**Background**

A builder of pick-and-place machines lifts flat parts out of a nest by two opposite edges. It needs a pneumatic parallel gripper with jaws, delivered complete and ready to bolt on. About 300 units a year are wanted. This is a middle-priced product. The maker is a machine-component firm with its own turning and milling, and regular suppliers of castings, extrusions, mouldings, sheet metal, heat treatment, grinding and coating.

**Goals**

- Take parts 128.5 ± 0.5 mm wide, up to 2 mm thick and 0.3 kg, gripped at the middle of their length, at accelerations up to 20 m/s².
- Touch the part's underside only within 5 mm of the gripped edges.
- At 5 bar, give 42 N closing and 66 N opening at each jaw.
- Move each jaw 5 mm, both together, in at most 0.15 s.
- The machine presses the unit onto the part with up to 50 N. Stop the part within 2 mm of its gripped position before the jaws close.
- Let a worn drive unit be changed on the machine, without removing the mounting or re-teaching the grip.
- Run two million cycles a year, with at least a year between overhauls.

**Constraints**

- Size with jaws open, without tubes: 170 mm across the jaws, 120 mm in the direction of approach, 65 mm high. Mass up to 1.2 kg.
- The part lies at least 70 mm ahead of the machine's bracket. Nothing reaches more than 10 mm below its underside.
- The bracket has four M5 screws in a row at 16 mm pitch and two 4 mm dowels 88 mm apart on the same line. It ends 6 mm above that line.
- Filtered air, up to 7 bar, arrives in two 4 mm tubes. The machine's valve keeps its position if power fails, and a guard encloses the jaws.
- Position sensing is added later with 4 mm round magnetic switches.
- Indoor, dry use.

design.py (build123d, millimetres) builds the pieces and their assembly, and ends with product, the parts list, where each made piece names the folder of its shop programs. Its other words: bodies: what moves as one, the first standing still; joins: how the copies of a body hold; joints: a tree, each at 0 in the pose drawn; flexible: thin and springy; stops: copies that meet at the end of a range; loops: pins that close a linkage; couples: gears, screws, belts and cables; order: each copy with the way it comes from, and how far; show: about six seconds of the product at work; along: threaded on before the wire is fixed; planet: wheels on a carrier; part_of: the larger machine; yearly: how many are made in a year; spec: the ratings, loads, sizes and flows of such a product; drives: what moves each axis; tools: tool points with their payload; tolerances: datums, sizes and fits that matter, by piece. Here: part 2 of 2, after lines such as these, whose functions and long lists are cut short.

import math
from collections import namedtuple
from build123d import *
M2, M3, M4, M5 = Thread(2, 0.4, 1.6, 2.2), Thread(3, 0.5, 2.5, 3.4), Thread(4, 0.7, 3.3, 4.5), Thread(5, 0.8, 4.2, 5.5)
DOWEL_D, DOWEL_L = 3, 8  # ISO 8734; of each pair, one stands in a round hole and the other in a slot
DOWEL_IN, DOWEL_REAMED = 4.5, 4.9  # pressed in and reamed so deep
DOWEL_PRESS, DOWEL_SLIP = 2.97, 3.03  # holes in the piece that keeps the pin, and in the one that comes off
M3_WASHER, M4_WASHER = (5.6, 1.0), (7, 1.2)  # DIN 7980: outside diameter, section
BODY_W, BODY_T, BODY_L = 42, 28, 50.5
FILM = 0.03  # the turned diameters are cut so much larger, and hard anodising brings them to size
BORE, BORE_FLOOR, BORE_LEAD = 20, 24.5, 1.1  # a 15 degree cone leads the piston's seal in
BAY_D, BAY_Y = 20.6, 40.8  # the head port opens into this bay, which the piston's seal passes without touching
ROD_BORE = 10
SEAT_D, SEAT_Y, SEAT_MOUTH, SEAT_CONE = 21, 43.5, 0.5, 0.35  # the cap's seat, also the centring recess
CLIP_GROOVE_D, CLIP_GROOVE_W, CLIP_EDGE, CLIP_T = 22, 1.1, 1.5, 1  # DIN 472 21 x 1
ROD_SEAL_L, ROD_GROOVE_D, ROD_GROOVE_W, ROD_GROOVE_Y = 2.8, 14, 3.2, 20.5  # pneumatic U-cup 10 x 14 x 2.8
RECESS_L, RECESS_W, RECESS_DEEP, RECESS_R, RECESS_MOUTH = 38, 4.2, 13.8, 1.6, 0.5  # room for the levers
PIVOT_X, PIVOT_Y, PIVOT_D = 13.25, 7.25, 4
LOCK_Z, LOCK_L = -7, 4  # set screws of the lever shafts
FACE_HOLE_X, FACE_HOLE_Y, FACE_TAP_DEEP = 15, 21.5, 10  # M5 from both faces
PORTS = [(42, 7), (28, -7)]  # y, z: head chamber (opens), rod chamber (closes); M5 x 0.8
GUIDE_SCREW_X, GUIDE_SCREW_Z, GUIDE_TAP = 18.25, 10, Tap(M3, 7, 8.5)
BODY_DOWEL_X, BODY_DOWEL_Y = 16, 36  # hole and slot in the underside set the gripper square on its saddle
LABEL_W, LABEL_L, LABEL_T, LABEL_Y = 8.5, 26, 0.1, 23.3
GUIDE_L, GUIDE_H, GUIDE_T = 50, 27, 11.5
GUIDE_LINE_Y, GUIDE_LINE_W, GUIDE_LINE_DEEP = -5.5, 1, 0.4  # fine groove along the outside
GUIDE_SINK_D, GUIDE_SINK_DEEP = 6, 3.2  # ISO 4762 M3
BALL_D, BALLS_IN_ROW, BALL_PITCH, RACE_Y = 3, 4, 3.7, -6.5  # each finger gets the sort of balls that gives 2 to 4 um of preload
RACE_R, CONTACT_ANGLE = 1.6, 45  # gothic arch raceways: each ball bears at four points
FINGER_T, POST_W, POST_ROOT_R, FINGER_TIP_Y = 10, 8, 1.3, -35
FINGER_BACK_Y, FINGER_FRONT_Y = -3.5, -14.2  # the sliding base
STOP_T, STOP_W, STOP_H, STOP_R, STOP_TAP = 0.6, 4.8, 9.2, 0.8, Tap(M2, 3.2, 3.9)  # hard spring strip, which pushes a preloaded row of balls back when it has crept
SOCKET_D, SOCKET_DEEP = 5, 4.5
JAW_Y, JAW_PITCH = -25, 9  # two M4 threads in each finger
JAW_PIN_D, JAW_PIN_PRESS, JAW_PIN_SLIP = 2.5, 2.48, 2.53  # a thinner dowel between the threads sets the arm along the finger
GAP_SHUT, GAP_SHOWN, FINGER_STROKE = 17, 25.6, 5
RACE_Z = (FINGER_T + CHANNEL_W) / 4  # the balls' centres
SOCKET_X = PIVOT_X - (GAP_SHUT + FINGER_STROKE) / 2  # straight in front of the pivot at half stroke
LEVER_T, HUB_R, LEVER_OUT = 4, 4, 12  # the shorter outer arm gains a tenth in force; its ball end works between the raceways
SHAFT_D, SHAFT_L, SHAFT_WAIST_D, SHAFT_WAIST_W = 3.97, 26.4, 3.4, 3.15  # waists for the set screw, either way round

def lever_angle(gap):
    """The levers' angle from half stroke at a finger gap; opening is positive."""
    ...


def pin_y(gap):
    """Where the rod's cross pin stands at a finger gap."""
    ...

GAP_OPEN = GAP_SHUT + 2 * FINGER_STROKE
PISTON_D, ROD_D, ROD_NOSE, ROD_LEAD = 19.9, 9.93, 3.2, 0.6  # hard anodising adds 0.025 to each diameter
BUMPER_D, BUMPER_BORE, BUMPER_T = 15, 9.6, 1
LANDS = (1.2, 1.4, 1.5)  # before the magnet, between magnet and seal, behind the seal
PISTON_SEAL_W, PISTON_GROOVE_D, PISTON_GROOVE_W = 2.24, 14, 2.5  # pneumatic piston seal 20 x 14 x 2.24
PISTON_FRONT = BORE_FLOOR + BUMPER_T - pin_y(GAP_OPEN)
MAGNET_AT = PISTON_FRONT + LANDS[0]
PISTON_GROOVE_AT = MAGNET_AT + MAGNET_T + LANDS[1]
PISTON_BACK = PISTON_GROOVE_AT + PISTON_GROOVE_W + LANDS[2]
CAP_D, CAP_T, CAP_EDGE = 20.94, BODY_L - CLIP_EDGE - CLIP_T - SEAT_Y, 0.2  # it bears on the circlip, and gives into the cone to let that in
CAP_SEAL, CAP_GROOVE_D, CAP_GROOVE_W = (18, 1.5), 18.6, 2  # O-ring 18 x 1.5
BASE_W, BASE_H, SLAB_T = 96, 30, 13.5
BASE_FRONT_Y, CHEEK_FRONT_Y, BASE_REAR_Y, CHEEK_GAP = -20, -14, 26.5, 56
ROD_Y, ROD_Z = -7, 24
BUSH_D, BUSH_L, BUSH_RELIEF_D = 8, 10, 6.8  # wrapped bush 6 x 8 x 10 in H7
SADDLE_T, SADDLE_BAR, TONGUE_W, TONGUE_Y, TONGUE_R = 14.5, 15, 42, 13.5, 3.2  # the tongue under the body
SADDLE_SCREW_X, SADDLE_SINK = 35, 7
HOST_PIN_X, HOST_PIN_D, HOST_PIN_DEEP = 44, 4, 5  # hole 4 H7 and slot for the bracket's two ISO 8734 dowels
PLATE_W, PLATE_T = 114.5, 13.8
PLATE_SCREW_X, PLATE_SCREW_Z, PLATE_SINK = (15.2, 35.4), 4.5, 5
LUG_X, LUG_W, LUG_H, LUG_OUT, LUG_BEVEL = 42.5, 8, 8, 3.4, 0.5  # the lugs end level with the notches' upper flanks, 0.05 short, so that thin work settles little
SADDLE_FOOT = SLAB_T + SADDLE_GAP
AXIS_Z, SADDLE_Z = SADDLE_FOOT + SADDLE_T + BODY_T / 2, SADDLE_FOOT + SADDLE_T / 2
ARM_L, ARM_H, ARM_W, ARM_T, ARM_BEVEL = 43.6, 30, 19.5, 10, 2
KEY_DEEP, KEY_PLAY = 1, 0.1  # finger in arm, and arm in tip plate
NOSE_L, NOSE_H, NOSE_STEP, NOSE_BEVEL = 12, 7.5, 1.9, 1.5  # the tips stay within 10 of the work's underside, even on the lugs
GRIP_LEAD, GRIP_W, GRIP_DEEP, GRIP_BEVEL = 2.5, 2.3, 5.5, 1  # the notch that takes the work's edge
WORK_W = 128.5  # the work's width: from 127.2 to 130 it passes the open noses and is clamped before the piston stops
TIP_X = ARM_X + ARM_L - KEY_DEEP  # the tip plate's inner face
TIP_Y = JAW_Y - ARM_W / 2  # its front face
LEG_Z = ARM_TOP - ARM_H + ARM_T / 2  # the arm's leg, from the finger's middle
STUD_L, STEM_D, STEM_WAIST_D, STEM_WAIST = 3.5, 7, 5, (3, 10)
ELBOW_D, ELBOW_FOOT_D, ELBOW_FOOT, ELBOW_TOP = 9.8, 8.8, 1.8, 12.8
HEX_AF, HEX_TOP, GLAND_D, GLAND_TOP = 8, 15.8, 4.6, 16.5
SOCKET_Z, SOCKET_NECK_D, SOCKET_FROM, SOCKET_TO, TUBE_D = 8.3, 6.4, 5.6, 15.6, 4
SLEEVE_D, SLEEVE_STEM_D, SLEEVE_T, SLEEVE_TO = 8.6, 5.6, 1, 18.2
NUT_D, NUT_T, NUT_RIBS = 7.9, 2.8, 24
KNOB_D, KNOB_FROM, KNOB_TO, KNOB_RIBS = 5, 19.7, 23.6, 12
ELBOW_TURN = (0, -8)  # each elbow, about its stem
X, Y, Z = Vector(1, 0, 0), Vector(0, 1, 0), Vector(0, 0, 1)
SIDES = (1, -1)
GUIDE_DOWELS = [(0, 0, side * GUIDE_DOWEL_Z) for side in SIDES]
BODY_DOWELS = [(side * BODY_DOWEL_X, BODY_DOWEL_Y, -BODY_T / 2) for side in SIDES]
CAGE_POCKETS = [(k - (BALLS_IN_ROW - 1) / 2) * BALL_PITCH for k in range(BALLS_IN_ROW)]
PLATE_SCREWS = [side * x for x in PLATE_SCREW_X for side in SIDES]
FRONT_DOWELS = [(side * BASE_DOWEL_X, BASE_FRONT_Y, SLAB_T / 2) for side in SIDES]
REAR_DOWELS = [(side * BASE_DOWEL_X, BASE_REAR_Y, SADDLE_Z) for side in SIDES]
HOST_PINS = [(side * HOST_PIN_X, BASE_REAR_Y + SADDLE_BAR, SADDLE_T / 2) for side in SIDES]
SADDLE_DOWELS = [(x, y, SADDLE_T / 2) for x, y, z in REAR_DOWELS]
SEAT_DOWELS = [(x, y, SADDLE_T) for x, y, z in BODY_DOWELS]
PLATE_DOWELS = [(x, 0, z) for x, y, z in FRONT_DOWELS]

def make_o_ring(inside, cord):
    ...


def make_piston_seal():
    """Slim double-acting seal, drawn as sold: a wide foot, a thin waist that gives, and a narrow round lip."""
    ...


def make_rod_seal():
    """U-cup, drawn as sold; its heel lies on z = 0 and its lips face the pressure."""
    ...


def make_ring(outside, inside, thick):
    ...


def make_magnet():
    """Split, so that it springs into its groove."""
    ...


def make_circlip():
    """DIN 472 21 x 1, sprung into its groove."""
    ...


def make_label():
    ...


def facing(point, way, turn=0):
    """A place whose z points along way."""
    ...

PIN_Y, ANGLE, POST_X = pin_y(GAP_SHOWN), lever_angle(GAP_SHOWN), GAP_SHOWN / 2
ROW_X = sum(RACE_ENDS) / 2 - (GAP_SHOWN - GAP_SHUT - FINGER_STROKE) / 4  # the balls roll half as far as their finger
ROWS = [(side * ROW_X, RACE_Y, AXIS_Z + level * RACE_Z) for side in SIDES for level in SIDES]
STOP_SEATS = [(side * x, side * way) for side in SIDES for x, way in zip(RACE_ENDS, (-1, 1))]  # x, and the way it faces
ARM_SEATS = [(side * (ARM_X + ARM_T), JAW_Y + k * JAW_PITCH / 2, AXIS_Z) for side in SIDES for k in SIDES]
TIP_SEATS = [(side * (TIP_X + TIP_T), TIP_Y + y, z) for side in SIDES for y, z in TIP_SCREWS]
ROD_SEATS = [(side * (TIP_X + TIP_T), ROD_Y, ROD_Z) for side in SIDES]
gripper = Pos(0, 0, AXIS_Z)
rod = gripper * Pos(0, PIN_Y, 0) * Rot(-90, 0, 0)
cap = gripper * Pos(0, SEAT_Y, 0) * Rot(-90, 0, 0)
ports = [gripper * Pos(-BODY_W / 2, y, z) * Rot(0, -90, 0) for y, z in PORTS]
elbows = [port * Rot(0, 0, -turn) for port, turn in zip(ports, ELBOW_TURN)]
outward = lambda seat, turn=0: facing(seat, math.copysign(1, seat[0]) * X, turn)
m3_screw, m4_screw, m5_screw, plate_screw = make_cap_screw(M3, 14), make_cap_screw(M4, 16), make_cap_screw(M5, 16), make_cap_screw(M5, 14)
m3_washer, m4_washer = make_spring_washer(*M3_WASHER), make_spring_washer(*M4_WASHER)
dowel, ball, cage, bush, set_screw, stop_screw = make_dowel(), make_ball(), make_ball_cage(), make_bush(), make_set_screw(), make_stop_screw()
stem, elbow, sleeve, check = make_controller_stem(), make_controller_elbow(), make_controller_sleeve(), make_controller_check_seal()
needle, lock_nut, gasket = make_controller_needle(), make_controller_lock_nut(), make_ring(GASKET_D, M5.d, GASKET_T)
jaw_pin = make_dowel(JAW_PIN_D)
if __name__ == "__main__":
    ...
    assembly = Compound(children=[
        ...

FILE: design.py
        *[Pos(row) * cage for row in ROWS],  # Ball cage
        *[Pos(row) * Pos(x, 0, 0) * ball for row in ROWS for x in CAGE_POCKETS],  # Ball
        rod * Pos(0, 0, PISTON_GROOVE_AT + PISTON_GROOVE_W / 2) * make_piston_seal(),  # Piston seal-1
        rod * Pos(0, 0, MAGNET_AT) * make_magnet(),  # Magnet-1
        rod * Pos(0, 0, PISTON_FRONT - BUMPER_T) * make_ring(BUMPER_D, BUMPER_BORE, BUMPER_T),  # Bumper-1
        Location((0, PIN_Y, AXIS_Z - DOWEL_L / 2)) * dowel,  # Cross pin-1
        facing((0, ROD_GROOVE_Y - ROD_GROOVE_W / 2, AXIS_Z), Y) * make_rod_seal(),  # Rod seal-1
        cap * Pos(0, 0, CAP_T / 2) * make_o_ring(*CAP_SEAL),  # Cap seal-1
        cap * Pos(0, 0, CAP_T) * make_circlip(),  # Circlip-1
        gripper * Pos(0, LABEL_Y, BODY_T / 2) * make_label(),  # Label-1
        *[gripper * facing(Vector(hole) + Y * DOWEL_IN, -Y) * dowel for hole in GUIDE_DOWELS],  # Dowel
        *[facing(Vector(hole) - Y * DOWEL_IN, Y) * dowel for hole in REAR_DOWELS],  # Dowel
        *[gripper * facing(Vector(hole) - Z * DOWEL_IN, Z) * dowel for hole in BODY_DOWELS],  # Dowel
        *[facing(Vector(hole) + Y * DOWEL_IN, -Y) * dowel for hole in FRONT_DOWELS],  # Dowel
        *[facing((side * (POST_X + POST_W + DOWEL_IN), JAW_Y, AXIS_Z), -side * X) * jaw_pin for side in SIDES],  # Jaw pin
        *[facing((side * PIVOT_X, PIVOT_Y - SHAFT_WAIST_D / 2 - LOCK_L, AXIS_Z + LOCK_Z), -Y) * set_screw for side in SIDES],  # Set screw, thread lock
        *[facing((x + way * STOP_T, RACE_Y, AXIS_Z), way * X) * stop_screw for x, way in STOP_SEATS],  # Stop screw, thread lock
        *[facing((sx * GUIDE_SCREW_X, GUIDE_SINK_DEEP - GUIDE_T, AXIS_Z + sz * GUIDE_SCREW_Z), -Y, 30) * m3_screw for sx in SIDES for sz in SIDES],  # Guide screw, thread lock
        *[outward(seat, 180) * m4_washer for seat in ARM_SEATS + TIP_SEATS],  # Jaw washer
        *[outward(seat) * Pos(0, 0, M4_WASHER[1]) * m4_screw for seat in ARM_SEATS + TIP_SEATS],  # Jaw screw
        *[outward(seat, 180) * m3_washer for seat in ROD_SEATS],  # Rod washer
        *[outward(seat) * Pos(0, 0, M3_WASHER[1]) * m3_screw for seat in ROD_SEATS],  # Rod screw
        *[facing((x, BASE_FRONT_Y - PLATE_T + PLATE_SINK, PLATE_SCREW_Z), -Y, 30) * plate_screw for x in PLATE_SCREWS],  # Plate screw, thread lock
        *[facing((side * FACE_HOLE_X, FACE_HOLE_Y, SADDLE_FOOT + SADDLE_SINK), -Z) * m5_screw for side in SIDES],  # Body screw, thread lock
        *[facing((side * SADDLE_SCREW_X, BASE_REAR_Y + SADDLE_BAR - SADDLE_SINK, SADDLE_Z), Y) * m5_screw for side in SIDES],  # Saddle screw, thread lock
        *[port * gasket for port in ports],  # Controller gasket
        *[port * stem for port in ports],  # Controller stem
        *[place * elbow for place in elbows],  # Controller elbow
        *[place * sleeve for place in elbows],  # Controller sleeve
        *[port * check for port in ports],  # Controller check seal
        *[port * needle for port in ports],  # Controller needle
        *[port * lock_nut for port in ports],  # Controller lock nut
    ])


# ================================================================ the product
def copies(name, *numbers):
    return [f"{name}-{n}" for n in numbers]


def made(folder, material, finish):
    return {"folder": folder, "material": material, "finish": finish}


def controller_part(material, finish, grams, **more):
    return {"bought": "elbow speed controller M5, 4 mm tube, meter-out, 10 bar", "material": material, "finish": finish, "grams": grams, **more}


def thread(size, male, start, end):
    return {"male": male, "d": size.d, "pitch": size.pitch, "from": [0, 0, start], "to": [0, 0, end]}


def put(names, way, travel):
    return {"put": names, "from": list(way), "travel": travel}


HANDS = [("right", 1, 1), ("left", -1, 2)]  # name, side, number of its copies
CAGES = [(f"{hand} {level} cage", hand, side, n, 2 * n - 1 + k) for hand, side, n in HANDS for k, level in enumerate(("upper", "lower"))]
BALLS = {row: copies("Ball", *range((row - 1) * BALLS_IN_ROW + 1, row * BALLS_IN_ROW + 1)) for *_, row in CAGES}
ROLLER = {row: balls[0] for row, balls in BALLS.items()}
CONTROLLER = ["gasket", "stem", "elbow", "sleeve", "check seal", "needle", "lock nut"]
PISTON_RANGE = [pin_y(GAP_OPEN) - PIN_Y, pin_y(GAP_SHUT) - PIN_Y]  # positive closes, at every joint
LEVER_RANGE = [ANGLE - lever_angle(GAP_OPEN), ANGLE - lever_angle(GAP_SHUT)]
FINGER_RANGE = [(GAP_SHOWN - GAP_OPEN) / 2, (GAP_SHOWN - GAP_SHUT) / 2]
PISTON_AT_WORK = pin_y(GAP_SHOWN + WORK_W - 2 * (TIP_X + GRIP_DEEP)) - PIN_Y  # the notches meet the work's edges
WORKING_BAR, TOP_BAR = 5, 7
THRUST = math.pi / 4 * BORE ** 2 / 10  # newtons a bar, opening
PULL = math.pi / 4 * (BORE ** 2 - ROD_BORE ** 2) / 10  # closing


def tube_mouth(port, turn):
    """Just inside a controller's push-in socket."""
    reach = SLEEVE_TO - 1
    return [-BODY_W / 2 - SOCKET_Z, port[0] + reach * math.cos(math.radians(turn)), AXIS_Z + port[1] + reach * math.sin(math.radians(turn))]


def dowel_fits(points, normal, d, slot=False):
    """Tolerances of a pair of dowel holes, or of the round hole beside a slot."""
    return [{"at": list(Vector(point) - normal * 2), "d": d, "size": "H7", "position": 0.02} for point in points[:1 if slot else 2]]


def race_fits(outward, x):
    """Tolerances of both raceways. Guide and finger together ask for balls within 14 um of 3, which the sorts cover."""
    across, up = [BALL_D / 2 * part(math.radians(CONTACT_ANGLE)) for part in (math.sin, math.cos)]
    return [{"at": [x, RACE_Y + across, side * (RACE_Z + outward * up)], "position": 0.02, "ra": 0.2} for side in SIDES]


def jaw(hand, n):
    return [f"Finger-{n}", f"Jaw arm-{n}", f"Jaw pin-{n}", f"{hand.title()} tip plate-1", f"Guide rod-{n}", f"Rod washer-{n}", f"Rod screw-{n}",
            *copies("Ball stop", 2 * n - 1, 2 * n), *copies("Stop screw, thread lock", 2 * n - 1, 2 * n),
            *[c for name in ("Jaw washer", "Jaw screw") for c in copies(name, 2 * n - 1, 2 * n, 2 * n + 3, 2 * n + 4)]]


def lever_steps(side, n):
    """The lever is hooked on the cross pin, swung into the recess and pinned."""
    slant = math.radians(55)
    return [{**put([f"Lever-{n}"], (side * math.cos(slant), -math.sin(slant), 0), 15), "turn": {"at": [0, PIN_Y, AXIS_Z], "axis": [0, 0, -side], "angle": math.degrees(slant) + ANGLE}},
            put([f"Lever shaft-{n}"], Z, 30), put([f"Set screw, thread lock-{n}"], -Y, 10)]


def finger_steps(side, n):
    """The finger slides into the guide with its inner stop; the greased cages follow with the balls snapped in, and the outer stop shuts them in."""
    rows = (2 * n - 1, 2 * n)
    return [{"group": f"finger {n}", "steps": [{"put": [f"Finger-{n}"]}, put([f"Ball stop-{2 * n - 1}"], -side * X, 10), put([f"Stop screw, thread lock-{2 * n - 1}"], -side * X, 10)]},
            *[{"group": f"row {row}", "steps": [{"put": [f"Ball cage-{row}"]}, put(BALLS[row], Z, 4)]} for row in rows],
            put([f"@finger {n}"], side * X, 30), *[put([f"@row {row}"], side * X, 25) for row in rows],
            put([f"Ball stop-{2 * n}"], side * X, 10), put([f"Stop screw, thread lock-{2 * n}"], side * X, 10)]


def jaw_steps(hand, side, n):
    """The arm sits on its pin, the tip plate is held against its pocket's end, and the rod's screw is tightened last."""
    way = side * X
    return [{"group": f"arm {n}", "steps": [{"put": [f"Jaw arm-{n}"]}, put([f"Jaw pin-{n}"], -way, 8)]},
            put([f"@arm {n}"], way, 10), put(copies("Jaw washer", 2 * n - 1, 2 * n), way, 10), put(copies("Jaw screw", 2 * n - 1, 2 * n), way, 20),
            put([f"Guide rod-{n}"], way, 30), put([f"{hand.title()} tip plate-1"], way, 10),
            put([*copies("Jaw washer", 2 * n + 3, 2 * n + 4), f"Rod washer-{n}"], way, 10), put([*copies("Jaw screw", 2 * n + 3, 2 * n + 4), f"Rod screw-{n}"], way, 20)]


product = {
    "name": "Pneumatic parallel gripper, 20 mm bore, with edge-gripping jaws",
    "yearly": 300,
    "part_of": "pick-and-place machine",
    "pieces": {
        "Body": made("body", "aluminium 6063-T6", "hard anodised aluminium"),
        "Piston": made("piston", "aluminium 6061-T6", "hard anodised aluminium"),
        "End cap": made("end_cap", "aluminium 6061-T6", "anodised aluminium"),
        "Lever": made("lever", "case-hardening steel 16MnCr5", "steel"),
        "Lever shaft": made("lever_shaft", "bearing steel 100Cr6", "ground steel"),
        "Guide block": made("guide_block", "case-hardening steel 16MnCr5", "ground steel"),
        "Finger": made("finger", "case-hardening steel 16MnCr5", "steel"),
        "Ball stop": made("ball_stop", "stainless spring steel 301", "stainless steel"),
        "Ball cage": {**made("ball_cage", "PA6", "#e8e4d4 plastic"), "flexible": True},
        "Jaw arm": made("jaw_arm", "aluminium 6061-T6", "anodised aluminium"),
        "Right tip plate": made("right_tip_plate", "alloy steel 42CrMo4", "zinc steel"),
        "Left tip plate": made("left_tip_plate", "alloy steel 42CrMo4", "zinc steel"),
        "Guide rod": made("guide_rod", "hardened shaft steel", "ground steel"),
        "Base block": made("base_block", "aluminium 6061-T6", "anodised aluminium"),
        "Saddle": made("saddle", "aluminium 6061-T6", "anodised aluminium"),
        "Locating plate": made("locating_plate", "steel C45", "zinc steel"),
        "Rod bush": {"bought": "wrapped composite bush 6 x 8 x 10", "material": "mild steel strip with sintered bronze and PTFE lining", "finish": "tin-plated steel", "grams": 1.65},
        "Ball": {"bought": "bearing ball 3, ISO 3290 grade G10, in sorts of 2 um from -16 to +16 um", "material": "bearing steel 100Cr6, hardened, 62 HRC", "finish": "chrome", "grams": 0.11},
        "Piston seal": {"bought": "pneumatic piston seal 20 x 14 x 2.24, double-acting, low friction, 10 bar", "material": "rubber NBR", "finish": "black rubber", "grams": 0.3},
        "Rod seal": {"bought": "pneumatic rod seal 10 x 14 x 2.8, u-cup, 10 bar", "material": "rubber NBR", "finish": "black rubber", "grams": 0.2},
        "Cap seal": {"bought": "ORING 18x1.5", "material": "rubber NBR"},
        "Magnet": {"bought": "rubber-bonded ferrite magnet ring 18.5 x 14.5 x 3, split", "material": "rubber NBR", "finish": "dark brown rubber", "grams": 1.1},
        "Bumper": {"bought": "urethane bumper washer 9.6 x 15 x 1", "material": "urethane rubber", "finish": "#d8b45a rubber", "grams": 0.12},
        "Cross pin": {"bought": "hardened dowel pin 3 m6 x 8, steel, ISO 8734", "material": "hardened steel, 60 HRC", "finish": "ground steel", "grams": 0.44},
        "Dowel": {"bought": "hardened dowel pin 3 m6 x 8, steel, ISO 8734", "material": "hardened steel, 60 HRC", "finish": "ground steel", "grams": 0.44},
        "Jaw pin": {"bought": "hardened dowel pin 2.5 m6 x 8, steel, ISO 8734", "material": "hardened steel, 60 HRC", "finish": "ground steel", "grams": 0.3},
        "Circlip": {"bought": "bore circlip DIN 472 21 x 1, groove 22 x 1.1", "material": "spring steel", "finish": "blackened spring steel", "grams": 0.95, "flexible": True},
        "Label": {"bought": "blank self-adhesive polyester label 8.5 x 26", "material": "PET", "finish": "white plastic", "grams": 0.03},
        "Set screw, thread lock": {"bought": "ISO4026 M3x4"},
        "Stop screw, thread lock": {"bought": "ISO7045 M2x3"},
        "Guide screw, thread lock": {"bought": "ISO4762 M3x14", "finish": "stainless steel"},
        "Rod screw": {"bought": "ISO4762 M3x14", "finish": "stainless steel"},
        "Jaw screw": {"bought": "ISO4762 M4x16", "finish": "stainless steel"},
        "Plate screw, thread lock": {"bought": "ISO4762 M5x14", "finish": "stainless steel"},
        "Body screw, thread lock": {"bought": "ISO4762 M5x16", "finish": "stainless steel"},
        "Saddle screw, thread lock": {"bought": "ISO4762 M5x16", "finish": "stainless steel"},
        "Jaw washer": {"bought": "spring lock washer M4, DIN 7980, square section, 4.1 x 7 x 1.2", "material": "zinc steel", "finish": "zinc steel", "grams": 0.19},
        "Rod washer": {"bought": "spring lock washer M3, DIN 7980, square section, 3.1 x 5.6 x 1", "material": "zinc steel", "finish": "zinc steel", "grams": 0.11},
        "Controller gasket": controller_part("rubber NBR", "dark grey rubber", 0.05),
        "Controller stem": controller_part("brass", "nickel", 4.2, threads=[thread(M5, True, 0, -STUD_L), thread(M3, False, GLAND_TOP, ELBOW_TOP)]),
        "Controller elbow": controller_part("PBT", "#d9dacd plastic", 1.4),
        "Controller sleeve": controller_part("acetal (POM)", "#d6d2ac plastic", 0.15),
        "Controller check seal": controller_part("rubber NBR", "black rubber", 0.03),
        "Controller needle": controller_part("brass", "nickel", 1.3, threads=[thread(M3, True, KNOB_FROM, STEM_WAIST[1])]),
        "Controller lock nut": controller_part("brass", "nickel", 0.9, threads=[thread(M3, False, GLAND_TOP + NUT_T, GLAND_TOP)]),
    },
    "bodies": {
        "frame": ["Base block-1", "Body-1"],
        "piston": ["Piston-1", "Piston seal-1", "Magnet-1", "Bumper-1", "Cross pin-1"],
        **{f"{hand} lever": [f"Lever-{n}"] for hand, side, n in HANDS},
        **{f"{hand} jaw": jaw(hand, n) for hand, side, n in HANDS},
        **{name: [f"Ball cage-{row}", *[ball for ball in BALLS[row] if ball != ROLLER[row]]] for name, *_, row in CAGES},
        **{f"{name} ball": [ROLLER[row]] for name, *_, row in CAGES},
    },
    "joins": [
        ["Cross pin-1", "Piston-1", "press"], ["Bumper-1", "Piston-1", "press"], ["Label-1", "Body-1", "glue"],
        *[[dowel, "Body-1", "press"] for dowel in copies("Dowel", 1, 2)],
        *[[part, "Base block-1", "press"] for part in copies("Dowel", 3, 4, 7, 8) + copies("Rod bush", 1, 2)],
        *[[dowel, "Saddle-1", "press"] for dowel in copies("Dowel", 5, 6)],
        *[[f"Jaw pin-{n}", f"Jaw arm-{n}", "press"] for hand, side, n in HANDS],
    ],
    "joints": [
        {"name": "piston", "type": "slide", "on": "frame", "moves": "piston", "at": [0, BORE_FLOOR, AXIS_Z], "axis": [0, 1, 0], "range": PISTON_RANGE},
        *[{"name": f"{hand} lever", "type": "hinge", "on": "frame", "moves": f"{hand} lever", "at": [side * PIVOT_X, PIVOT_Y, AXIS_Z], "axis": [0, 0, -side], "range": LEVER_RANGE}
          for hand, side, n in HANDS],
        *[{"name": f"{hand} jaw", "type": "slide", "on": "frame", "moves": f"{hand} jaw", "at": [side * ROW_X, RACE_Y, AXIS_Z], "axis": [-side, 0, 0], "range": FINGER_RANGE}
          for hand, side, n in HANDS],
        *[{"name": name, "type": "slide", "on": "frame", "moves": name, "at": list(ROWS[row - 1]), "axis": [-side, 0, 0], "range": [end / 2 for end in FINGER_RANGE]}
          for name, hand, side, n, row in CAGES],
        *[{"name": f"{name} ball", "type": "hinge", "on": name, "moves": f"{name} ball", "at": list(Vector(ROWS[row - 1]) + X * CAGE_POCKETS[0]), "axis": [0, side if row % 2 else -side, 0]}
          for name, hand, side, n, row in CAGES],
    ],
    "loops": [
        *[{"between": [f"{hand} lever", "piston"], "type": "slot", "at": [0, PIN_Y, AXIS_Z], "axis": [0, 0, 1],
           "along": [side * math.cos(math.radians(ANGLE)), math.sin(math.radians(ANGLE)), 0]} for hand, side, n in HANDS],
        *[{"between": [f"{hand} jaw", f"{hand} lever"], "type": "slot", "axis": [0, 0, 1], "along": [0, 1, 0],
           "at": [side * (POST_X + SOCKET_X), PIVOT_Y - LEVER_OUT * math.cos(math.radians(ANGLE)), AXIS_Z]} for hand, side, n in HANDS],
    ],
    "couples": [
        {"follows": follower, "drive": f"{hand} jaw", "ratio": ratio, "between": [ROLLER[row], race], "friction": True, "planet": True} for name, hand, side, n, row in CAGES
        for follower, ratio, race in ((name, 0.5, "Guide block-1"), (f"{name} ball", math.degrees(1 / BALL_D), f"Finger-{n}"))
    ],
    "stops": [{"joint": "piston", "at": PISTON_RANGE[0], "between": ["Bumper-1", "Body-1"]}, {"joint": "piston", "at": PISTON_RANGE[1], "between": ["Piston-1", "End cap-1"]}],
    # Rated at 5 bar and peak at 7, opening; closing works on the ring round the rod and gives three quarters of these
    "drives": [{"joint": "piston", "by": ["Body-1", "Piston-1"], "rated": round(THRUST * WORKING_BAR), "peak": int(THRUST * TOP_BAR), "speed": 50}],
    "tools": [{"on": "Right tip plate-1", "at": [TIP_X + GRIP_DEEP, TIP_Y - GRIP_LEAD - GRIP_W / 2, NOSE_H / 2], "payload_kg": 0.3}],
    # The bore, the seals, the rod, the levers and the raceways are greased as they go together (lithium soap, NLGI 2); the air needs no oil.
    "order": [
        {"group": "piston", "steps": [{"put": ["Piston-1"]}, put(["Magnet-1"], -Y, 30), put(["Piston seal-1"], Y, 10), put(["Bumper-1"], -Y, 30), put(["Cross pin-1"], Z, 12)]},
        {"group": "cap", "steps": [{"put": ["End cap-1"]}, put(["Cap seal-1"], Y, 6)]},
        {"group": "guide", "steps": [{"put": ["Guide block-1"]}, *[step for hand, side, n in HANDS for step in finger_steps(side, n)]]},
        {"group": "saddle", "steps": [{"put": ["Saddle-1"]}, put(copies("Dowel", 5, 6), Z, 8)]},
        {"group": "gripper", "steps": [
            {"put": ["Body-1"]}, put(["Rod seal-1"], Y, 35), put(["@piston"], Y, 55), *[step for hand, side, n in HANDS for step in lever_steps(side, n)],
            put(copies("Dowel", 1, 2), -Y, 8), put(["@guide"], -Y, 15), put(copies("Guide screw, thread lock", 1, 2, 3, 4), -Y, 20),
            put(["@cap"], Y, 10), put(["Circlip-1"], Y, 6), put(["Label-1"], Z, 5),
            *[put([f"Controller {part}-{n}" for part in CONTROLLER], -X, 8) for n in (1, 2)],
            put(["@saddle"], -Z, 10), put(copies("Body screw, thread lock", 1, 2), -Z, 25)]},
        {"put": ["Base block-1"]},
        *[put([f"Rod bush-{n}"], side * X, 12) for hand, side, n in HANDS], put(copies("Dowel", 3, 4), Y, 8), put(copies("Dowel", 7, 8), -Y, 8),
        put(["Locating plate-1"], -Y, 10), put(copies("Plate screw, thread lock", 1, 2, 3, 4), -Y, 25),
        put(["@gripper"], Y, 65), put(copies("Saddle screw, thread lock", 1, 2), Y, 25),
        *[step for hand, side, n in HANDS for step in jaw_steps(hand, side, n)],
    ],
    "show": [{"move": {"piston": PISTON_RANGE[0]}, "seconds": 0.6}, {"move": {"piston": PISTON_RANGE[1]}, "seconds": 1.4}, {"move": {"piston": PISTON_RANGE[0]}, "seconds": 1.4},
             {"move": {"piston": PISTON_AT_WORK}, "seconds": 1.3}, {"move": {"piston": 0}, "seconds": 1.3}],
    # No electrics. Supply: filtered air at 1.5 to 7 bar from the host's 5/2 valve, by two 4 mm tubes; the rear controller opens the jaws, the front one closes them.
    # The jaws let go when the air is vented, and they can pinch against the locating plate: the host's guard and two-coil valve see to both.
    "spec": {
        "grams": 1000,
        "mates": [["Saddle-1", "M5"], ["Body-1", "M5"]],
        "work": [{"drive": "piston", "by": "fluid", "out": f"{hand} jaw", "travel": FINGER_STROKE, "newtons": newtons, "rated": round(force * WORKING_BAR / len(HANDS))}
                 for hand, side, n in HANDS for newtons, force in ((66, THRUST), (42, PULL))],  # opening and closing; each jaw has half of the piston's force
        "loads": [{"in": "Body-1", "bar": TOP_BAR}],
        "flows": [{"of": "air", "bar": TOP_BAR, "in": tube_mouth(port, turn), "out": [0, y, AXIS_Z + math.copysign((BORE + BUMPER_D) / 4, port[1])], "bore": 1}
                  for port, turn, y in zip(PORTS, ELBOW_TURN, (SEAT_Y - 1.5, BORE_FLOOR + BUMPER_T / 2))],
    },
    # Sizes before coating
    "tolerances": {
        "Body": {"general": "ISO 2768-mK", "datums": [[GUIDE_SCREW_X / 2, 0, GUIDE_SCREW_Z / 2], [0, (BORE_FLOOR + BAY_Y) / 2, (BORE + FILM) / 2]],
                 "features": [{"at": [0, (BORE_FLOOR + BAY_Y) / 2, (BORE + FILM) / 2], "size": [-0.01, 0.01], "ra": 0.4},
                              {"at": [0, (RECESS_DEEP + ROD_GROOVE_Y) / 2, (ROD_BORE + FILM) / 2], "size": "H7", "position": 0.02, "ra": 0.8},
                              {"at": [0, ROD_GROOVE_Y, (ROD_GROOVE_D + FILM) / 2], "size": "H9", "position": 0.05, "ra": 0.8},
                              {"at": [0, (BAY_Y + SEAT_Y) / 2, -BAY_D / 2], "size": "H9"},
                              {"at": [0, SEAT_Y + CAP_T / 2, (SEAT_D + FILM) / 2], "size": "H8", "ra": 0.8},
                              {"at": [0, BODY_L - CLIP_EDGE - CLIP_GROOVE_W / 2, (CLIP_GROOVE_D + FILM) / 2], "size": "H10"},
                              *[{"at": [side * PIVOT_X, PIVOT_Y, -LOCK_Z], "d": PIVOT_D, "size": "H7", "position": 0.02} for side in SIDES],
                              *dowel_fits(GUIDE_DOWELS, -Y, DOWEL_PRESS), *dowel_fits(BODY_DOWELS, -Z, DOWEL_SLIP, slot=True),
                              {"at": [0, BODY_DOWEL_Y, -BODY_T / 2], "place": 0.05}]},
        "Piston": {"general": "ISO 2768-fK", "datums": [[ROD_D / 2, 0, PISTON_FRONT / 2], [BUMPER_D / 2, 0, PISTON_FRONT]],
                   "features": [{"at": [ROD_D / 2, 0, PISTON_FRONT / 2], "size": "h7", "ra": 0.2},
                                {"at": [PISTON_D / 2, 0, PISTON_BACK - LANDS[2] / 2], "size": "h8", "position": 0.02, "ra": 0.4},
                                {"at": [PISTON_GROOVE_D / 2, 0, PISTON_GROOVE_AT + PISTON_GROOVE_W / 2], "size": "h9", "ra": 0.8}]},
        "End cap": {"general": "ISO 2768-fK",
                    "features": [{"at": [CAP_D / 2, 0, (CAP_T - CAP_GROOVE_W) / 4], "size": "h8"}, {"at": [CAP_GROOVE_D / 2, 0, CAP_T / 2], "size": "h9", "ra": 0.8}]},
        "Guide block": {"general": "ISO 2768-fK", "datums": [[GUIDE_SCREW_X / 2, 0, GUIDE_SCREW_Z], [0, (GUIDE_LINE_Y - GUIDE_T) / 2, GUIDE_H / 2]],
                        "features": [*race_fits(1, 0), *dowel_fits(GUIDE_DOWELS, Y, DOWEL_SLIP, slot=True)]},
        "Finger": {"general": "ISO 2768-fK", "datums": [[POST_W, FINGER_TIP_Y + 2, 0], [POST_W / 2, JAW_Y, FINGER_T / 2]],
                   "features": [*race_fits(-1, SOCKET_X), {"at": [SOCKET_X, FINGER_BACK_Y - SOCKET_DEEP / 2, 0], "d": SOCKET_D, "size": "H7", "position": 0.02},
                                *dowel_fits([(POST_W, JAW_Y, 0)], X, JAW_PIN_SLIP)]},
        "Jaw arm": {"general": "ISO 2768-fK", "datums": [[KEY_DEEP, 0, FINGER_T / 3], [ARM_L / 2, ARM_W / 2, LEG_Z]],
                    "features": [*dowel_fits([(KEY_DEEP, 0, 0)], -X, JAW_PIN_PRESS), *[{"at": [ARM_L / 2, side * ARM_W / 2, LEG_Z], "place": 0.03} for side in SIDES]]},
        **{f"{hand.title()} tip plate": {"general": "ISO 2768-fK", "datums": [[side * KEY_DEEP, ARM_W / 2, AXIS_Z + LEG_Z], [side * KEY_DEEP / 2, ARM_W, AXIS_Z + LEG_Z]],
                                         "features": [{"at": [side * (GRIP_DEEP - 1), y, NOSE_H / 4], "place": 0.05} for y in (-GRIP_LEAD, -GRIP_LEAD - GRIP_W)]}
           for hand, side, n in HANDS},
        "Saddle": {"general": "ISO 2768-fK", "datums": [[0, BODY_DOWEL_Y, SADDLE_T], [(CHEEK_GAP + BASE_W) / 4, BASE_REAR_Y, SADDLE_T / 8]],
                   "features": [*dowel_fits(SEAT_DOWELS, Z, DOWEL_PRESS), *dowel_fits(SADDLE_DOWELS, -Y, DOWEL_SLIP, slot=True), *dowel_fits(HOST_PINS, Y, HOST_PIN_D, slot=True)]},
        "Base block": {"general": "ISO 2768-fK", "datums": [[(CHEEK_GAP + BASE_W) / 4, BASE_REAR_Y, SLAB_T], [0, BASE_REAR_Y - 2, 0]],
                       "features": [*dowel_fits(REAR_DOWELS, Y, DOWEL_PRESS), *dowel_fits(FRONT_DOWELS, -Y, DOWEL_PRESS),
                                    *[{"at": [side * (BASE_W - BUSH_L) / 2, ROD_Y, ROD_Z], "d": BUSH_D, "size": "H7", "position": 0.05} for side in SIDES],
                                    {"at": [0, BASE_FRONT_Y, SLAB_T / 2], "place": 0.05}]},
        "Locating plate": {"general": "ISO 2768-fK", "datums": [[0, 0, SLAB_T / 2], [0, -PLATE_T / 2, 0]],
                           "features": [*dowel_fits(PLATE_DOWELS, Y, DOWEL_SLIP, slot=True),
                                        *[{"at": [side * LUG_X, -PLATE_T - LUG_OUT, LUG_H / 2], "place": 0.05} for side in SIDES]]},
    },
}
